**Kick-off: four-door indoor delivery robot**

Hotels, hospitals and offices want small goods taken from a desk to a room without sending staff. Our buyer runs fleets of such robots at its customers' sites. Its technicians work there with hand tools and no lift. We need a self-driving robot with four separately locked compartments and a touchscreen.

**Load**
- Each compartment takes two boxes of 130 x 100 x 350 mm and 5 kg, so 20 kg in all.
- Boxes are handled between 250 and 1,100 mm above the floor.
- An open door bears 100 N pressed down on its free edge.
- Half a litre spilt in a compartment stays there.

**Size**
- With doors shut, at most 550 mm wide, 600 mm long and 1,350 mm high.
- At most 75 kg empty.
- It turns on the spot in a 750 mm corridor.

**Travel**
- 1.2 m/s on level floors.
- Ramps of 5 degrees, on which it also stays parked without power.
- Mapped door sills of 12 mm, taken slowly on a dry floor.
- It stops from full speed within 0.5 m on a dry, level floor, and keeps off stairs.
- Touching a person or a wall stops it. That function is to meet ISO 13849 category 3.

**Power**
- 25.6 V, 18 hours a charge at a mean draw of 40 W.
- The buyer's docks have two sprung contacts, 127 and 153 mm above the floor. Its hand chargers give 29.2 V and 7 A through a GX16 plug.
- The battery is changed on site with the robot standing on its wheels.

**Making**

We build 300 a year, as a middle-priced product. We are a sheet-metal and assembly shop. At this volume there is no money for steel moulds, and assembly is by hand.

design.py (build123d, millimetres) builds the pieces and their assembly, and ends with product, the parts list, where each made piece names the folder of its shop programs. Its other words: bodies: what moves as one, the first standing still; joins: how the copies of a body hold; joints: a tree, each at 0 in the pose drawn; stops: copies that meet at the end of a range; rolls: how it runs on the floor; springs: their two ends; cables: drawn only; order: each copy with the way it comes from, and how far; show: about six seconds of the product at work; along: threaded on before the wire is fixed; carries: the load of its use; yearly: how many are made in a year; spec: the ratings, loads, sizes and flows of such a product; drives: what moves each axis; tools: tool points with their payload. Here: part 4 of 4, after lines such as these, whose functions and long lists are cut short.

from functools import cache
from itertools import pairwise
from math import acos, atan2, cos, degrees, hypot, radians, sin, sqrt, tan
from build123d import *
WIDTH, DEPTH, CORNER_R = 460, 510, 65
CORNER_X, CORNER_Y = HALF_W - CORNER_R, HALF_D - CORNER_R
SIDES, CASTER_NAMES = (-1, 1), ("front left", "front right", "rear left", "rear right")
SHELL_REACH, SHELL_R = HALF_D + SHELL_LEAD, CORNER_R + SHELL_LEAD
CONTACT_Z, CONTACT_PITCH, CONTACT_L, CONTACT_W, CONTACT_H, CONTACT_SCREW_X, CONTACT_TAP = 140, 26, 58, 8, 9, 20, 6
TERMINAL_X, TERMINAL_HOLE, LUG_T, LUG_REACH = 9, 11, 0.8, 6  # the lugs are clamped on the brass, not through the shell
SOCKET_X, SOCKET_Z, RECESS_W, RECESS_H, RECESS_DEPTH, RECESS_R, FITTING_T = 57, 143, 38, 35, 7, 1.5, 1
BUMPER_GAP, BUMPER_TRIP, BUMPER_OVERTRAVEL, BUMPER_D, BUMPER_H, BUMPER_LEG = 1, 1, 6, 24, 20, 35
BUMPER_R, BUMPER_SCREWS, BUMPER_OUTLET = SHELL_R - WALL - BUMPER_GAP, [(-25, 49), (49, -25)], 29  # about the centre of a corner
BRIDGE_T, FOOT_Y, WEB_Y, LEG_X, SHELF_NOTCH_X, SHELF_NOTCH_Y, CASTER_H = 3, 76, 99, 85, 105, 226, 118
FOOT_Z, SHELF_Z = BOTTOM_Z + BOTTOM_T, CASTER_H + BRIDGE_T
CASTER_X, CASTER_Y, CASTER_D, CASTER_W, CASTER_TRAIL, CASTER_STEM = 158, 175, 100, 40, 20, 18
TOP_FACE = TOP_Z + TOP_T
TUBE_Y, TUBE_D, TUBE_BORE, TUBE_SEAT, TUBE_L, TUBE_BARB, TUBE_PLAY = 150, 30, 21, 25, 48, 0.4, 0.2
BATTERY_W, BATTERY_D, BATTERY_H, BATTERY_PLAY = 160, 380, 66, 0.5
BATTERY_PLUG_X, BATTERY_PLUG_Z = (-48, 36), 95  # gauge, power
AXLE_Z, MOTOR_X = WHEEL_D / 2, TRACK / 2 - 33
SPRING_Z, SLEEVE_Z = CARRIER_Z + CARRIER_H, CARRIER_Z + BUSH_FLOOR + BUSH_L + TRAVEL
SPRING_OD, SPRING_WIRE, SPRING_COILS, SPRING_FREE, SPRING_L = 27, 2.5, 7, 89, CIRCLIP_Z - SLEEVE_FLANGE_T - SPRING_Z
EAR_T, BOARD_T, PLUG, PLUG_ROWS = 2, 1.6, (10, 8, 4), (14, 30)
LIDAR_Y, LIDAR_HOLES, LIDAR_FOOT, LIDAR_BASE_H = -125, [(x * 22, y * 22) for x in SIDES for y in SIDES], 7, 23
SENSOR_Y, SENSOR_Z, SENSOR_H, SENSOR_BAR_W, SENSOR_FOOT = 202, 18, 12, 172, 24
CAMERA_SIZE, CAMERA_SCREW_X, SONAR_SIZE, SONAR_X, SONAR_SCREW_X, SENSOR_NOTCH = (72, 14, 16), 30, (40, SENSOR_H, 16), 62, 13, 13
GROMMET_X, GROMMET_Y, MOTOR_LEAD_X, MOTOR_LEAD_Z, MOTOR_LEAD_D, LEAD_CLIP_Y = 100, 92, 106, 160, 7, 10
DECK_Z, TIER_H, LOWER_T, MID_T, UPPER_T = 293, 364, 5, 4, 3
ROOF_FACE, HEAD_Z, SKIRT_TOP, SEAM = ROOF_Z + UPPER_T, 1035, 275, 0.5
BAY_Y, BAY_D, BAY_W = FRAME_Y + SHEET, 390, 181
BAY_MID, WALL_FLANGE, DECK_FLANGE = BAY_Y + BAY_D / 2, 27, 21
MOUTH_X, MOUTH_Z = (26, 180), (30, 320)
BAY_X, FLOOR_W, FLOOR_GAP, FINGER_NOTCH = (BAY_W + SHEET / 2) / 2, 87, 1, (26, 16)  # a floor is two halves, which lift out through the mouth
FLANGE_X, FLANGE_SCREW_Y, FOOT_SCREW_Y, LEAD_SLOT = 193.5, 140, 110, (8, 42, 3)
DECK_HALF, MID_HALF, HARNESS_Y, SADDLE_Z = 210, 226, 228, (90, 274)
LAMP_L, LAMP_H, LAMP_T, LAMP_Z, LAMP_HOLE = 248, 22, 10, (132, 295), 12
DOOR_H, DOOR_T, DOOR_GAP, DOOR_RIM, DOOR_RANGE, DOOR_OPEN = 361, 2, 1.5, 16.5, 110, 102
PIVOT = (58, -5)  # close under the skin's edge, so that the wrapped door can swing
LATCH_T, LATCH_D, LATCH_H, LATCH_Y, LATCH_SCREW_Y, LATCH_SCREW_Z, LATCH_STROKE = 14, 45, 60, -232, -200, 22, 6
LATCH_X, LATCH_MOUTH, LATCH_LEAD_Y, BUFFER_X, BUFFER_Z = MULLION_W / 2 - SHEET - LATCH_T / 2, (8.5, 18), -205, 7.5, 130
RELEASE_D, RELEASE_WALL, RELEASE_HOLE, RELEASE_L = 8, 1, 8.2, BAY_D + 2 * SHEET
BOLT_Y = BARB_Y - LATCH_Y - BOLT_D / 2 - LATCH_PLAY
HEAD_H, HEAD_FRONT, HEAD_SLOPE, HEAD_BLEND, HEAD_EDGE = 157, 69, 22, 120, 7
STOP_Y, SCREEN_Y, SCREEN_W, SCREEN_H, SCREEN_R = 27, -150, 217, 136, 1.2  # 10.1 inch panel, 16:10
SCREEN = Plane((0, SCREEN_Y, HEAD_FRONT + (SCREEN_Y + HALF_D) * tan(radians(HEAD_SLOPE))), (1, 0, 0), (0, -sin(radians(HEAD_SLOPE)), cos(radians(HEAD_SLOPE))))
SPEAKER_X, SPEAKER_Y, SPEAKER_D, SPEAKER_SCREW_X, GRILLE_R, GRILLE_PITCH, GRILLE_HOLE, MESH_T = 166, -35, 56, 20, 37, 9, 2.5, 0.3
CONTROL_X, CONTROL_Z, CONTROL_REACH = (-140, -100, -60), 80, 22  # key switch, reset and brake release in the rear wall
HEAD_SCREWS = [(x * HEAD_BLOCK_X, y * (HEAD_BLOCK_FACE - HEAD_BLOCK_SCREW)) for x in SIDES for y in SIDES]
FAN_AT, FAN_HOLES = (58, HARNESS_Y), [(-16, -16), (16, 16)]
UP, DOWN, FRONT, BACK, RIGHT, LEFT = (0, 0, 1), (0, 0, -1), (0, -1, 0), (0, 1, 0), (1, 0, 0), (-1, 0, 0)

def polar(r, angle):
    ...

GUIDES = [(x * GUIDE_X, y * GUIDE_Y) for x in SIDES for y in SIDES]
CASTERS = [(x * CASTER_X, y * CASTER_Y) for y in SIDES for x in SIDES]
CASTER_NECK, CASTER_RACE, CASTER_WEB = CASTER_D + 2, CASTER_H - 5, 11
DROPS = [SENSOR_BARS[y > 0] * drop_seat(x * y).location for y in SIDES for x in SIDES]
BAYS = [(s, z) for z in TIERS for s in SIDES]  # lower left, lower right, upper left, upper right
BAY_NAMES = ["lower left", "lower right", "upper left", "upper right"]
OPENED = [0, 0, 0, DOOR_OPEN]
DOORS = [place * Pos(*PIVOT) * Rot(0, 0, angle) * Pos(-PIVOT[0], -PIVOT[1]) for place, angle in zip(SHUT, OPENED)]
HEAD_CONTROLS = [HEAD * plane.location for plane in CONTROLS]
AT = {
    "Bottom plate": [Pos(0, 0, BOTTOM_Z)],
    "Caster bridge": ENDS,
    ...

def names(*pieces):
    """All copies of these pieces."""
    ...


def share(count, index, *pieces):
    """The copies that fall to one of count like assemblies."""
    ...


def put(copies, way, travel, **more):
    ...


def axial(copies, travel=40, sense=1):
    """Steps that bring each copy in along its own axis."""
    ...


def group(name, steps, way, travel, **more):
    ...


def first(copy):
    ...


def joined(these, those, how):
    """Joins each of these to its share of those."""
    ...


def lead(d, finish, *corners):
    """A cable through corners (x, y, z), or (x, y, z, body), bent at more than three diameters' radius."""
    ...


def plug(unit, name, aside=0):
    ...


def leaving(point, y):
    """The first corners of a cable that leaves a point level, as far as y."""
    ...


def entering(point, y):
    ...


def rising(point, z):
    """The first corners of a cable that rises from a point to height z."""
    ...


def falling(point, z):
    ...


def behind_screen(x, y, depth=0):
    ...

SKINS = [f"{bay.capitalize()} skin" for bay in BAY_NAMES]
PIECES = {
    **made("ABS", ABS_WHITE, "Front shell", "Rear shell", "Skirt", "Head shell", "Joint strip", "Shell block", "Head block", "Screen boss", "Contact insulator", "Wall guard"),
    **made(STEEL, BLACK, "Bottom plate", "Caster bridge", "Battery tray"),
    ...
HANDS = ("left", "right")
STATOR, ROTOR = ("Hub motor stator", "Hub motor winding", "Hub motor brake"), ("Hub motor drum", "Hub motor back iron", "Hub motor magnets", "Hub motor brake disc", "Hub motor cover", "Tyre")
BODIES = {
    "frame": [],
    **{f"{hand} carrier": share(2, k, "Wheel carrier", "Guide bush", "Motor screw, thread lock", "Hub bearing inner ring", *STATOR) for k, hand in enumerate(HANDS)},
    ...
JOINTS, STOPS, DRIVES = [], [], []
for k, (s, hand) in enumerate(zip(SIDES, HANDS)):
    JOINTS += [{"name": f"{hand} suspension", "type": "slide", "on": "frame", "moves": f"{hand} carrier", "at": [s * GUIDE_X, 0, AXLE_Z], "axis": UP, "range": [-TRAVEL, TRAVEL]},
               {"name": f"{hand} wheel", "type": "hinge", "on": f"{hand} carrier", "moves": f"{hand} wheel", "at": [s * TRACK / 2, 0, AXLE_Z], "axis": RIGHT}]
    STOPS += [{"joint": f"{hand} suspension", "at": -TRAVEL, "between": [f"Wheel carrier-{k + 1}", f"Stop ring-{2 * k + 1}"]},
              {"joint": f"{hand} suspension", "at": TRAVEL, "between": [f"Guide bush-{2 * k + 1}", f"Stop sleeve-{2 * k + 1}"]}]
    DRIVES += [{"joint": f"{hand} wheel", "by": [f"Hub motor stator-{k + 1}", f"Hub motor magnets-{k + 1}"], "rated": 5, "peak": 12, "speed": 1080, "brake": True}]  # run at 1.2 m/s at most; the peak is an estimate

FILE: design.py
for name, (x, y) in zip(CASTER_NAMES, CASTERS):
    JOINTS += [{"name": f"{name} swivel", "type": "hinge", "on": "frame", "moves": f"{name} caster", "at": [x, y, CASTER_RACE], "axis": UP},
               {"name": f"{name} caster wheel", "type": "hinge", "on": f"{name} caster", "moves": f"{name} caster wheel", "at": [x, y + CASTER_TRAIL, CASTER_D / 2], "axis": RIGHT}]
for k, (bay, (s, z), angle) in enumerate(zip(BAY_NAMES, BAYS, OPENED)):
    JOINTS += [{"name": f"{bay} latch", "type": "slide", "on": "frame", "moves": f"{bay} bolt", "at": [s * LATCH_X, LATCH_Y + BOLT_Y, z + TIER_H / 2 + 12], "axis": UP, "range": [0, LATCH_STROKE]},
               {"name": f"{bay} door", "type": "hinge", "on": "frame", "moves": f"{bay} door", "at": [s * (CORNER_X + PIVOT[0]), PIVOT[1] - CORNER_Y, z + TIER_H / 2], "axis": [0, 0, s],
                "range": [-angle, DOOR_RANGE - angle], "after": {f"{bay} latch": LATCH_STROKE}, "holds_by": "hand"}]
    STOPS += [{"joint": f"{bay} door", "at": -angle, "between": [f"Door stile-{k + 1}", f"Door buffer-{2 * k + 1}"]},
              {"joint": f"{bay} door", "at": DOOR_RANGE - angle, "between": [f"Door skin-{k + 1}", f"Hinge fork-{2 * k + 1}"]},
              *({"joint": f"{bay} latch", "at": at, "between": [f"Latch bolt-{k + 1}", f"Latch-{k + 1}"]} for at in (0, LATCH_STROKE))]
    DRIVES += [{"joint": f"{bay} latch", "by": [f"Latch-{k + 1}", f"Latch bolt-{k + 1}"], "rated": 8, "peak": 15, "speed": 60}]
JOINTS += [{"name": "lidar scan", "type": "hinge", "on": "frame", "moves": "lidar head", "at": [0, LIDAR_Y, TOP_FACE + LIDAR_BASE_H + 4], "axis": UP}]
DRIVES += [{"joint": "lidar scan", "by": ["Lidar base-1", "Lidar head-1"], "rated": 0.005, "peak": 0.01, "speed": 3600}]

JOINS = [
    *joined(names("Guide bush"), names("Wheel carrier"), "glue"),  # a press would close a ball bushing: it slips into its H7 seat with retaining compound
    *joined(names("Stop ring"), names("Guide post"), "press"),  # the rubber is stretched over the post
    *joined(names("Plate grommet")[:-1] + ["Harness tube-1"], ["Top plate-1"], "snap"), [names("Plate grommet")[-1], "Lower deck-1", "snap"],
    *joined(names("Guide clip"), names("Guide post"), "snap"), *joined(names("Wall plug"), names("Bay wall"), "snap"),
    *joined(names("Mid deck grommet"), ["Mid deck-1"], "snap"), *joined(names("Top deck grommet", "Deck grommet"), ["Top deck-1"], "snap"),
    # Standoffs, studs, nuts and pegs are self-clinching: the sheet flows into a groove under their knurl
    *joined(names("Standoff"), ["Caster bridge-2", "Top deck-1"], "press"), *joined(names("Strap stud"), ["Battery tray-1"], "press"),
    *joined(names("Skin peg"), names("Face frame"), "press"), *joined(names("Frame nut"), names("Face frame"), "press"), *joined(names("Wall nut"), names("Bay wall"), "press"),
    # The knurled inserts are melted in, not pressed cold
    *joined(names("Seam insert"), names("Joint strip"), "press"),
    *joined(names("Head insert"), names("Head block"), "press"), *joined(names("Boss insert"), names("Screen boss"), "press"),
    # ABS to ABS is bonded with gap-filling methacrylate.
    *joined(names("Shell block"), ["Front shell-1", "Rear shell-1"], "glue"), *joined(names("Joint strip"), ["Rear shell-1"], "glue"),
    ["Contact insulator-1", "Front shell-1", "glue"], *joined(names("Head block", "Screen boss"), ["Head shell-1"], "glue"),
    # These stick by adhesive tape.
    *joined(names("Battery pad"), ["Battery strap-1"], "glue"), ["Screen gasket-1", "Touchscreen-1", "glue"], *joined(names("Speaker mesh"), ["Head shell-1"], "glue"),
    *joined(names("Lamp"), names("Bay wall"), "glue"), *joined(names("Wall guard"), names("Bay wall"), "glue"), *joined(names("Door buffer"), names("Mullion"), "glue"),
    *joined(names("Harness saddle"), names("Bay back"), "glue"), *joined(names("Lead clip"), ["Top plate-1"], "glue"),
    # Each tier's box is spot welded, the bands are TIG stitched to their decks, and the studs are stud welded; all before coating.
    *joined(names("Bay wall"), names("Face frame"), "weld"), *joined(names("Bay wall"), names("Bay back"), "weld"),
    *joined(names("Partition"), names("Face frame"), "weld"), *joined(names("Partition"), names("Bay back"), "weld"),
    *joined(names("Shelf"), names("Bay wall"), "weld"), *joined(names("Shelf"), names("Partition"), "weld"),
    ["Sill band-1", "Lower deck-1", "weld"], ["Lintel band-1", "Top deck-1", "weld"], *joined(names("Hinge stud"), names("Door skin"), "weld"),
    *joined(names("Bay floor"), ["Lower deck-1", "Mid deck-1"], "rests"),
    *joined(names("Shelf seal"), names("Shelf"), "glue"), *joined(names("Shelf seal"), names("Face frame"), "glue"),
    *joined(names("Bay seal"), ["Lower deck-1", "Mid deck-1"], "glue"), *joined(names("Release tube"), names("Bay back"), "glue"), *joined(names("Release tube"), names("Face frame"), "glue"),
    # Doors are bonded in a jig with structural acrylic, on masked faces.
    *(join for piece in ("Door panel", "Door rib", "Door stile", "Hinge leaf") for join in joined(names(piece), names("Door skin"), "glue")),
    *joined(names("Hinge bush"), names("Hinge leaf"), "press"),  # sold oversize, and caught by their flanges; drawn as fitted
    *joined(names("Pin clip"), names("Hinge pin"), "snap"),
]


def wheel_steps(k):
    """The posts stand in their bushings when they are screwed down, so the carrier sets their pitch; then each spring is clipped under its sleeve."""
    motor = share(2, k, *STATOR, *ROTOR, "Hub bearing inner ring", "Hub bearing outer ring")
    drive = [first(f"Wheel carrier-{k + 1}"), put(share(2, k, "Guide bush"), UP, 70), put(motor, (SIDES[k], 0, 0), 30), *axial(share(2, k, "Motor screw, thread lock")),
             put(share(2, k, "Guide post"), UP, 90), put(share(2, k, "Stop ring"), DOWN, 15)]
    return [*group(f"{HANDS[k]} drive", drive, UP, 150), *axial(share(4, k, "Guide screw, thread lock")), put(share(2, k, "Spring"), UP, 100), put(share(2, k, "Stop sleeve"), UP, 90),
            put(share(2, k, "Guide clip"), (SIDES[k], 0, 0), 20)]


def bridge_steps(k, *more):
    steps = [first(f"Caster bridge-{k + 1}"), *more, put(share(2, k, "Bumper edge"), UP, 30), *axial(share(2, k, "Bumper screw")),
             *axial(share(2, k, "Shell mount")), *axial(share(2, k, "Shell spool")), *axial(share(2, k, "Shell screw"))]
    return group(f"bridge {k + 1}", steps, UP, 30)


def sensor_steps(k):
    return group(f"sensor bar {k + 1}", [first(f"Sensor bracket-{k + 1}"), *axial(share(2, k, "Depth camera", "Ultrasonic sensor", "Drop sensor")), *axial(share(2, k, "Sensor screw", "Drop sensor screw"), 15)], UP, 60)


def tier_steps(k):
    """Clinch parts go into the loose sheets, the box is welded, and what can't bear the oven goes in after."""
    shelves = share(2, k, "Shelf")
    box = [first(f"Partition-{k + 1}"), put(shelves[:1], LEFT, 30), put(shelves[1:], RIGHT, 30),
           *(step for i in (2 * k, 2 * k + 1) for step in group(f"wall {i + 1}", [first(f"Bay wall-{i + 1}"), put(share(4, i, "Wall nut"), DOWN, 20)], (SIDES[i % 2], 0, 0), 30)),
           put([f"Bay back-{k + 1}"], BACK, 30),
           *group(f"frame {k + 1}", [first(f"Face frame-{k + 1}"), put(share(2, k, "Skin peg"), FRONT, 20), put(share(2, k, "Frame nut"), BACK, 20)], FRONT, 30),
           put(share(2, k, "Harness saddle"), BACK, 20), put(share(2, k, "Release tube"), BACK, RELEASE_L + 10), *axial(share(2, k, "Wall plug"), 15),
           *({"put": [lamp], "path": [[-30 * SIDES[i // 2], 0, 0], [0, -340, 0]]} for i, lamp in enumerate(share(2, k, "Lamp"))),
           put(share(2, k, "Wall guard")[:1], RIGHT, 20), put(share(2, k, "Wall guard")[1:], LEFT, 20)]
    return [*group(f"tier {k + 1}", box, UP, 760), *axial(share(2, k, "Tier screw"), TIER_H), {"put": share(2, k, "Bay seal", "Shelf seal"), "in_place": "poured"}]


def front_steps(k):
    """What goes in from the front of a finished tier, and so comes out again: floors, and the mullion with its latches."""
    floors = [{"put": [floor], "path": [[0, 0, MOUTH_Z[0] + 6], [-half * SIDES[i] * FLOOR_W / 2, 0, 0], [0, -DEPTH, 0]]}
              for i in range(2) for half, floor in zip(SIDES, share(4, 2 * k + i, "Bay floor"))]
    mullion = [first(f"Mullion-{k + 1}"), *(put(share(4, 2 * k + i, "Latch", "Latch bolt"), BACK, 60) for i in range(2)), *axial(share(2, k, "Latch screw, thread lock"), 15),
               put(share(2, k, "Door buffer"), FRONT, 20)]
    return [*floors, *group(f"mullion {k + 1}", mullion, FRONT, 90), *axial(share(2, k, "Mullion screw, thread lock"), 20)]


def door_steps(k):
    place, inward = DOORS[k], Vector(*polar(1, 90 + SIDES[k % 2] * OPENED[k]))
    ribs, edge = share(4, k, "Door rib"), tuple(Plane(place).x_dir)
    steps = [first(f"Door skin-{k + 1}"), *axial(share(4, k, "Hinge stud"), 15), put([f"Door panel-{k + 1}"], tuple(inward), 80), put([f"Door stile-{k + 1}"], tuple(inward), 40),
             put(ribs, tuple(inward), 80), put([f"Striker-{k + 1}"], edge, 20), *axial(share(4, k, "Striker screw, thread lock"), 15)]
    for h in (2 * k, 2 * k + 1):
        hinge = [first(f"Hinge leaf-{h + 1}"), *axial(share(8, h, "Hinge bush"), 15), put([f"Hinge fork-{h + 1}"], (-SIDES[k % 2], 0, 0), 30), put([f"Hinge pin-{h + 1}"], UP, 40),
                 put([f"Pin clip-{h + 1}"], BACK, 15)]
        steps += group(f"hinge {h + 1}", hinge, tuple(Plane(AT["Hinge stud"][h]).z_dir), 30)
    aside = {} if OPENED[k] else {"aside": {f"Latch bolt-{k + 1}": [0, 0, LATCH_STROKE]}}
    return [*group(f"{BAY_NAMES[k]} door", steps + axial(share(4, k, "Hinge nut"), 15), FRONT, 120, **aside), *axial(share(4, k, "Hinge screw, thread lock"))]


def bonded_block(piece, insert, k, way):
    return group(f"{piece.lower()} {k + 1}", [first(f"{piece}-{k + 1}"), *axial(share(len(AT[piece]), k, insert), 15)], way, 40)


INTO_HEAD = tuple(-SCREEN.z_dir)
ORDER = [
    first("Bottom plate-1"), *bridge_steps(0), *bridge_steps(1, put(names("Standoff")[:4], DOWN, 20)), *axial(names("Bridge screw, thread lock")),
    *(put(share(4, k, "Caster stem", "Caster body", "Caster wheel"), DOWN, 100) for k in range(4)), put(names("Chassis post"), UP, 30),
    *wheel_steps(0), *wheel_steps(1),
    put(names("Servo driver", "Navigation computer", "Converter", "Edge monitor", "Shell coupler", "Power board"), UP, 110), *axial(names("Unit screw, thread lock") + names("Board screw")[:4]),
    *group("top plate", [first("Top plate-1"), put(names("Plate grommet")[:-1] + ["Harness tube-1"], UP, 20), put(names("Lead clip"), DOWN, 20), put(names("Lidar base", "Lidar head"), UP, 40), *axial(names("Lidar screw")),
                         *sensor_steps(0), *sensor_steps(1), *axial(names("Sensor bracket screw"))], UP, 40),
    put(names("Spacer"), UP, 40), *axial(names("Guide screw, thread lock")[4:]),
    *group("battery", [first("Battery tray-1"), put(names("Strap stud"), DOWN, 20), put(["Battery-1"], UP, 40),
                       *group("strap", [first("Battery strap-1"), put(names("Battery pad"), DOWN, 80)], UP, 80), put(names("Strap nut"), UP, 80)], BACK, 470),
    *axial(names("Tray screw, nylon patch"), 150),
    *group("lower deck", [first("Lower deck-1"), put(["Sill band-1"], FRONT, 80), put(names("Plate grommet")[-1:], UP, 20), put(names("Front upright", "Rear upright"), UP, 20), *axial(names("Upright screw, thread lock")[:4]),
                          put(names("Skirt pillar"), DOWN, 20), put(["Skirt-1"], DOWN, 60), *axial(names("Skirt washer")), *axial(names("Skirt screw"))], UP, 80),
    *axial(names("Spacer screw, thread lock")), *tier_steps(0),
    *group("mid deck", [first("Mid deck-1"), put(names("Mid deck grommet"), UP, 20), put(["Waist strip-1", "Waist cap-1"], LEFT, 30), put(["Waist strip-2", "Waist cap-2"], RIGHT, 30),
                        put(["Waist corner-1"], (-1, 1, 0), 40), put(["Waist corner-2"], (1, 1, 0), 40), *axial(names("Waist screw"), 20)], UP, 400),
    *axial(names("Deck screw")[:4]), *tier_steps(1),
    *group("top deck", [first("Top deck-1"), put(["Lintel band-1"], FRONT, 80), put(names("Standoff")[4:], DOWN, 20), put(names("Deck grommet", "Top deck grommet"), UP, 20),
                        put(names("Cabinet board", "Router", "Head coupler", "Fan"), UP, 30), *axial(names("Board screw")[4:] + names("Router screw", "Coupler screw", "Fan screw"))], UP, 30),
    *axial(names("Upright screw, thread lock")[4:] + names("Deck screw")[4:]), *front_steps(0), *front_steps(1),
    # The head is wired on the bench. Its three leads are plugged in while it is held 300 above the deck, and their loops take up the rest.
    *group("head", [first("Head shell-1"), *(step for k in range(4) for step in bonded_block("Head block", "Head insert", k, DOWN) + bonded_block("Screen boss", "Boss insert", k, INTO_HEAD)),
                    put(["Stop button-1"], UP, 60), put(["Panel nut-2"], DOWN, 170), *axial(names("Key switch", "Reset button", "Brake release button")), *axial(names("Panel nut")[2:]),
                    put(names("Speaker mesh"), INTO_HEAD, 20),
                    *group("screen", [first("Screen bracket-1"), *axial(names("Touchscreen", "Speaker")), *axial(["Screen gasket-1"]), *axial(names("Screen screw")[:4] + names("Speaker screw"))], INTO_HEAD, 170),
                    *axial(names("Screen screw")[4:])], UP, 300),
    *({"put": [screw], "path": [[0, 0, -25], [0, 80 if y > 0 else -80, 0]]} for screw, (_, y) in zip(names("Head screw"), HEAD_SCREWS)),
    *(step for k in range(4) for step in door_steps(k)),
    *({"put": [f"{skin}-1"], "path": [[0, 15, 0], [120 * SIDES[k % 2], 0, 0]]} for k, skin in enumerate(SKINS)), *axial(names("Skin screw")),
    put(["Rear panel-1"], BACK, 30), *axial(names("Rear panel screw")),
    *group("rear shell", [first("Rear shell-1"), *(put([f"Shell block-{k + 3}"], (-SIDES[k], 0, 0), 40) for k in range(2)),
                          *(step for k in range(2) for step in bonded_block("Joint strip", "Seam insert", k, (-SIDES[k], 0, 0)))], BACK, 300),
    # The front shell's leads are plugged into the coupler while it still stands 120 out; their loops take up the rest.
    *group("front shell", [first("Front shell-1"), *(put([f"Shell block-{k + 1}"], (-SIDES[k], 0, 0), 40) for k in range(2)),
                           put(["Contact insulator-1"], FRONT, 20), put(names("Dock contact"), FRONT, 20), *axial(names("Contact screw"), 20),
                           put(names("Cable lug"), BACK, 20), *axial(names("Terminal screw"), 20),
                           put(["Fitting plate-1"], FRONT, 20), put(["Socket cap-1"], FRONT, 20), put(["Charging socket-1"], FRONT, 40), put(["Panel nut-1"], BACK, 40)], FRONT, 300),
    *axial(names("Seam screw"), 20),
]

HARNESS_Z, LANES, EYE_Z, DUCT_Z, LOOP_Z = 165, (168, 174, 181, 187), TOP_FACE + SENSOR_Z, 264, (1090, 1103)  # the cables' ways
SHEATH, GREY_SHEATH, DATA, SAFETY, LIVE = "black rubber", "grey plastic", "#2f6fc0 plastic", "#e0b400 plastic", "#c0281e plastic"


def link(d, finish, start, end, z, *between):
    """A cable that rises from one plug, runs level at z past the places between, and comes down on the other."""
    return lead(d, finish, *rising(start, z), *((*p, z) for p in between), *falling(end, z))


def motor_lead(s, y):
    """Phases, brake, Hall sensors and encoder: out of the axle, and round a loop that takes up the suspension's travel."""
    hand, x = HANDS[s > 0], s * MOTOR_LEAD_X
    loop = [(u, v, AXLE_Z, f"{hand} carrier") for u, v in ((s * (MOTOR_X + 26), 0), (x, 0), (x, -70))]
    return lead(MOTOR_LEAD_D, SHEATH, *loop, (x, -70, MOTOR_LEAD_Z), (x, y, MOTOR_LEAD_Z), *entering(plug("driver", f"{hand} motor"), max(y, 80)))


def brake_lead(hand, *between):
    start, fork = leaving(plug("driver", f"{hand} motor", 4), 106)
    return lead(3, SAFETY, start, fork, *((*p, HARNESS_Z - 1) for p in (fork[:2], *between)), *falling(plug("power", f"{hand} brake"), HARNESS_Z - 1))


def sensor_lead(d, finish, socket, y, aside, *onward):
    """From the computer, through a left grommet of the top plate, and along the slot."""
    hole = (aside - GROMMET_X, y * (GROMMET_Y - aside))
    return lead(d, finish, *leaving(plug("computer", socket), hole[1]), (*hole, LANES[1] + 2), *((u, v, EYE_Z) for u, v in (hole, *onward)))


def sensor_leads(y):
    end = "rear" if y > 0 else "front"
    return [sensor_lead(3, GREY_SHEATH, f"{end} left", y, -4.5, (-SONAR_X, y * 175), (-SONAR_X, y * SENSOR_Y)),
            sensor_lead(4, SHEATH, f"{end} camera", y, -1.7, (-40, y * 178), (0, y * 178), (0, y * SENSOR_Y)),
            sensor_lead(3, GREY_SHEATH, f"{end} right", y, 1.2, (-30, y * 169), (SONAR_X, y * 169), (SONAR_X, y * SENSOR_Y))]


def drop_lead(k):
    """From the power board, through a right grommet of the top plate, to the back of its sensor."""
    x, y = SIDES[k % 2], SIDES[k // 2]
    hole, start, u = (GROMMET_X + 3 * x, y * GROMMET_Y + 3 * x), plug("power", f"{CASTER_NAMES[k]} drop"), (118, 114, 104, 108)[k]
    lane = [(u, start[1]), (u, hole[1] + (0, 20, 25, 25)[k])]
    slot = [hole, (80, y * 175), (-95, y * 175)] if x < 0 else [hole, (107, y * 165)]
    return lead(3, SAFETY, *rising(start, LANES[2]), *((*p, LANES[2]) for p in (*lane, hole)), *((*p, EYE_Z - 6) for p in slot), *(tuple((DROPS[k] * Pos(0, 0, -back)).position) for back in (14, 0)))


def edge_lead(k, *between):
    x, y = SIDES[k % 2], SIDES[k // 2]
    return link(3, SAFETY, (x * (CORNER_X - BUMPER_OUTLET), y * (CORNER_Y + BUMPER_SCREWS[0][1]), SHELF_Z + BUMPER_H), plug("monitor", CASTER_NAMES[k]), LANES[1], *between)


def harness(x, z):
    """Up the tube, back under the lower deck, and up the duct behind the bays to height z."""
    return (x, TUBE_Y, HARNESS_Z), (x, TUBE_Y, DUCT_Z), (x, HARNESS_Y, DUCT_Z), (x, HARNESS_Y, z)


def dock_lead(s, finish):
    """From its lug round a service loop to the coupler."""
    x, y, low, high, turn = TERMINAL_X + LUG_REACH, -236, CONTACT_Z + s * CONTACT_PITCH / 2, 178 - 3 * s, -95 + 5 * s
    return lead(3, finish, (x, 6 - SHELL_REACH, low), (x, y, low), (turn, y, low), (turn, y, high), (75, y, high), *falling(plug("coupler", "shell", 3.5 * s), high))


def battery_lead(d, finish, x, z, *onward):
    """From the back of the pack, up through the shelf's notch to height z."""
    start, turn = leaving((x, BATTERY_D / 2 + PLUG[2], BATTERY_PLUG_Z), SHELF_NOTCH_Y + 10)
    return lead(d, finish, start, *rising(turn, z), *onward)


def screen_lead(finish, x, end, *loop):
    return lead(5, finish, behind_screen(x, 20), behind_screen(x, 20, 44), *((*p, LOOP_Z[0]) for p in loop), *falling(end, LOOP_Z[0]))


def control_lead(k):
    """Cores of the controls' lead go on from the stop button's terminals to the key switch or a button."""
    end, inside = (tuple((HEAD_CONTROLS[k] * Pos(0, 0, -CONTROL_REACH - run)).position) for run in (0, 30))
    return lead(3, SAFETY, *rising((-5, STOP_Y + 3 * (k - 1), HEAD_Z + HEAD_H - 42), inside[2]), inside, end)


def latch_lead(k):
    s, z = BAYS[k]
    top, x, over = z + TIER_H / 2 + LATCH_H / 2, s * LATCH_X, HEAD_Z + 30
    rise = [(x, LATCH_LEAD_Y, over)] if z > DECK_Z else [(x, LATCH_LEAD_Y, top + 25), (s * 4, LATCH_LEAD_Y, top + 55), (s * 4, LATCH_LEAD_Y, over)]
    return lead(3, GREY_SHEATH, (x, LATCH_LEAD_Y, top), *rise, *falling(plug("cabinet", f"latch {k + 1}"), over))


def lamp_lead(k):
    (s, floor), rank = BAYS[k // 2], 2 * (k // 4) + k % 2
    x, y, z, over = s * FLANGE_X, BAY_MID + (9, -9, 4, -4)[rank], floor + LAMP_Z[k % 2], HEAD_Z + 25 + 4 * rank
    return lead(2.5, "white plastic", (s * BAY_W, BAY_MID, z), (x, BAY_MID, z), (x, BAY_MID, z + 18), (x, y, z + 44), (x, y, over), *falling(plug("cabinet", f"lamp {k + 1}"), over))


CABLES = [
    # Battery, drives and charging
    battery_lead(8, LIVE, BATTERY_PLUG_X[1], 176, *falling(plug("power", "battery"), 176)),
    lead(7, LIVE, *rising(plug("power", "drives"), 183), (-30, 213, 183), (-30, 92, 183), *entering(plug("driver", "supply"), 92)),
    lead(3, LIVE, *rising(plug("power", "driver logic"), LANES[1]), (79, 100, LANES[1]), (-15, 100, LANES[1]), *entering(plug("driver", "logic"), 100)),
    motor_lead(-1, 35), motor_lead(1, 80), brake_lead("left", (-30, 175), (20, 195)), brake_lead("right", (-25, 160), (20, 183)),
    dock_lead(1, LIVE), dock_lead(-1, SHEATH),
    lead(5, LIVE, *leaving((SOCKET_X, -232, SOCKET_Z), -212), *((*p, LANES[2]) for p in ((SOCKET_X, -212), (SOCKET_X, -174), (97, -174))), *falling(plug("coupler", "shell"), LANES[2])),
    link(5, LIVE, plug("coupler", "board", -2.5), plug("power", "dock"), LANES[0], (110, -140), (97, -40)),
    link(5, LIVE, plug("coupler", "board", 2.5), plug("power", "socket"), LANES[0]),
    lead(5, LIVE, *rising(plug("power", "converter"), LANES[0]), (66, 30, LANES[0]), *entering(plug("converter", "in"), -70)),
    lead(4, LIVE, *rising(plug("power", "computer"), LANES[0]), (53, 30, LANES[0]), *entering(plug("computer", "supply"), -80)),
    # Stop circuit: edges, their monitor, drop sensors, and the controls, whose lead parts at the head coupler
    edge_lead(0, (-136, -169)), edge_lead(1, (136, -194), (45, -194)), edge_lead(2, (-122, 215), (-122, -40), (-5, -145)), edge_lead(3, (120, 215), (120, -157)),
    link(5, SAFETY, plug("monitor", "board"), plug("power", "monitor"), LANES[2], (73, -40)),
    *map(drop_lead, range(4)),
    lead(6, SAFETY, *rising(plug("power", "controls"), HARNESS_Z), *harness(5.5, 1070), (5.5, 184, 1070), *falling(plug("head coupler", "board"), 1070)),
    link(6, SAFETY, plug("head coupler", "head"), (2, STOP_Y, HEAD_Z + HEAD_H - 42), LOOP_Z[1], (-185, 184), (-185, -20), (2, -20)),
    *map(control_lead, range(3)),
    # The navigation computer's lines: driver, power board, battery gauge, lidar, cameras and ultrasonic sensors
    lead(4, DATA, plug("computer", "CAN"), plug("driver", "CAN")),
    lead(3, DATA, *rising(plug("power", "data"), LANES[3]), (85, 150, LANES[3]), (20, 0, LANES[3]), *entering(plug("computer", "power board"), -85)),
    battery_lead(3, DATA, BATTERY_PLUG_X[0], LANES[1], (BATTERY_PLUG_X[0], 40, LANES[1]), *entering(plug("computer", "battery"), -60)),
    sensor_lead(4, SHEATH, "lidar", -1, 4.1, (-22.2, LIDAR_Y + 11.5)), *sensor_leads(-1), *sensor_leads(1),
    # Harness to the head: 12 V and Ethernet
    lead(6, LIVE, *leaving(plug("converter", "out"), -80), (-0.5, -10, SHELF_Z + PLUG_ROWS[0]), (-0.5, 50, HARNESS_Z), *harness(-0.5, 1090), *falling(plug("cabinet", "supply"), 1090)),
    lead(5, DATA, *leaving(plug("computer", "Ethernet"), -80), (-6, 20, HARNESS_Z), *harness(-6, 1125), *falling(plug("router", "base"), 1125)),
    # Head and cabinet
    link(3, SHEATH, plug("cabinet", "router"), plug("router", "supply"), 1080),
    link(2.5, SHEATH, plug("cabinet", "fan"), (FAN_AT[0] + 16, FAN_AT[1] - 16, ROOF_FACE + 10), 1060),
    screen_lead(SHEATH, -82, plug("cabinet", "screen"), (-82, -50), (-165, -50), (-165, 148)),
    screen_lead(DATA, 82, plug("router", "screen"), (45, -105), (45, 40), (170, 40), (170, -85)),
    *(lead(2.5, SHEATH, *(behind_screen(s * x, SPEAKER_Y, depth) for x, depth in ((100, 0), (100, 20), (SPEAKER_X, 20), (SPEAKER_X, 0)))) for s in SIDES),
    *map(latch_lead, range(4)), *map(lamp_lead, range(8)),
]

product = {
    "name": "Four-door indoor delivery robot",
    "yearly": 300,
    "pieces": PIECES,
    "bodies": BODIES,
    "joins": JOINS,
    "joints": JOINTS,
    "stops": STOPS,
    "drives": DRIVES,

    "springs": [{"copy": f"Spring-{k + 1}", "from": ["frame", [x, y, SPRING_Z + SPRING_L]], "to": [f"{HANDS[k // 2]} carrier", [x, y, SPRING_Z]]} for k, (x, y) in enumerate(GUIDES)],
    "rolls": {"along": FRONT, "wheels": [[f"{hand} wheel", f"Tyre-{k + 1}"] for k, hand in enumerate(HANDS)] + [[f"{name} caster wheel", f"Caster wheel-{k + 1}"] for k, name in enumerate(CASTER_NAMES)]},
    "tools": [{"on": f"Bay floor-{2 * k + 2}", "at": [s * (BAY_X + FLOOR_W / 2), BAY_MID, z + MOUTH_Z[0]], "payload_kg": 5} for k, (s, z) in enumerate(BAYS)],
    "carries": [{"on": names(piece), "newtons": 200} for piece in ("Bay floor", "Shelf")],  # the 20 kg on either, not on both
    # Rails. 25.6 V, 30 A: battery to power board J1 and its main fuse. Charge, 29.2 V, 7 A: dock contacts (J5) and socket (J6), through the coupler, diodes and a fuse, onto that rail.
    #   Logic, 25.6 V, behind the key switch's relay, so that a charger wakes nothing: navigation computer (J3, 3 A), converter (J4, 5 A), the driver's logic and encoders (J10), stop circuit (2 A).
    #   Drives, 25.6 V, 2 x 12 A peak: through two 30 A relays in series, precharged through a third, J2 to the servo driver, and one lead to each hub motor (phases, brake, Halls, encoder).
    #   Brakes, 25.6 V, 2 x 0.3 A: J12 and J13, to the brake cores of the motors' leads. They are lifted only to travel, or for pushing: that takes the key at "push", the stop button out,
    #   the release button held and the logic off (K8). The supervisor reads the release line and the brakes' rail, and won't start with either live.
    #   Stop button (J7, up the harness and through the head coupler, with key switch, reset and release): either channel cuts the drives and drops the brakes, and a holding relay keeps them so until reset is pressed.
    #   Bumper edges: each has its own lead and end resistor to the edge monitor (J8), whose two contacts drop both relays, the precharge and the brakes by wire at a touch, a break or a short.
    #   Nothing bridges them: a robot that stays pressed calls for staff. The supervisor trips the monitor by its test input before each trip.
    #   Drop sensors, 25.6 V (J15 to J18): each is high while it finds the floor within 1050. When one goes low the supervisor brakes, and then allows only a creep away.
    #   The supervisor also reads the stop, both relays' outputs (a welded contact bars the restart), dock and socket, and can drop either relay. A charger in the socket holds the drives off by wire.
    # 12 V, 6 A: converter, up the harness to cabinet board J1. It feeds touchscreen (J3), router (J4) and fan (J5), and switches four latches,
    #   whose leads bring back the door switches (J6 to J9), and eight lamps (J10 to J17). The touchscreen drives both speakers.
    # 5 V, 2 A: navigation computer to lidar and cameras (USB) and to the ultrasonic sensors (RS485), one lead each.
    # Data: CAN from computer to driver; RS485 from computer to power board (J11) and to the battery's gauge; Ethernet from computer to router to touchscreen; RS485 from touchscreen to cabinet board.
    "cables": CABLES,
    "order": ORDER,
    "show": [
        {"move": {"upper right latch": LATCH_STROKE}, "seconds": 0.2},  # as a door shuts, the striker's ramp lifts the bolt, not the solenoid
        {"move": {"upper right door": -DOOR_OPEN}, "seconds": 1},
        {"move": {"upper right latch": 0}, "seconds": 0.2},
        {"move": {"roll": 700, "lidar scan": 1440}, "seconds": 2},
        {"move": {f"{bay} latch": LATCH_STROKE for bay in BAY_NAMES}, "light": True, "seconds": 0.3},
        {"move": {"lower left door": 100, "upper left door": 100}, "seconds": 1.2},
        {"move": {"lower right door": 100, "upper right door": 0}, "seconds": 1.2},
    ],
    "spec": {"size": [None, None, 1210], "grams": 60000, "volts": 25.6, "watts": 40, "run_hours": 18},
}
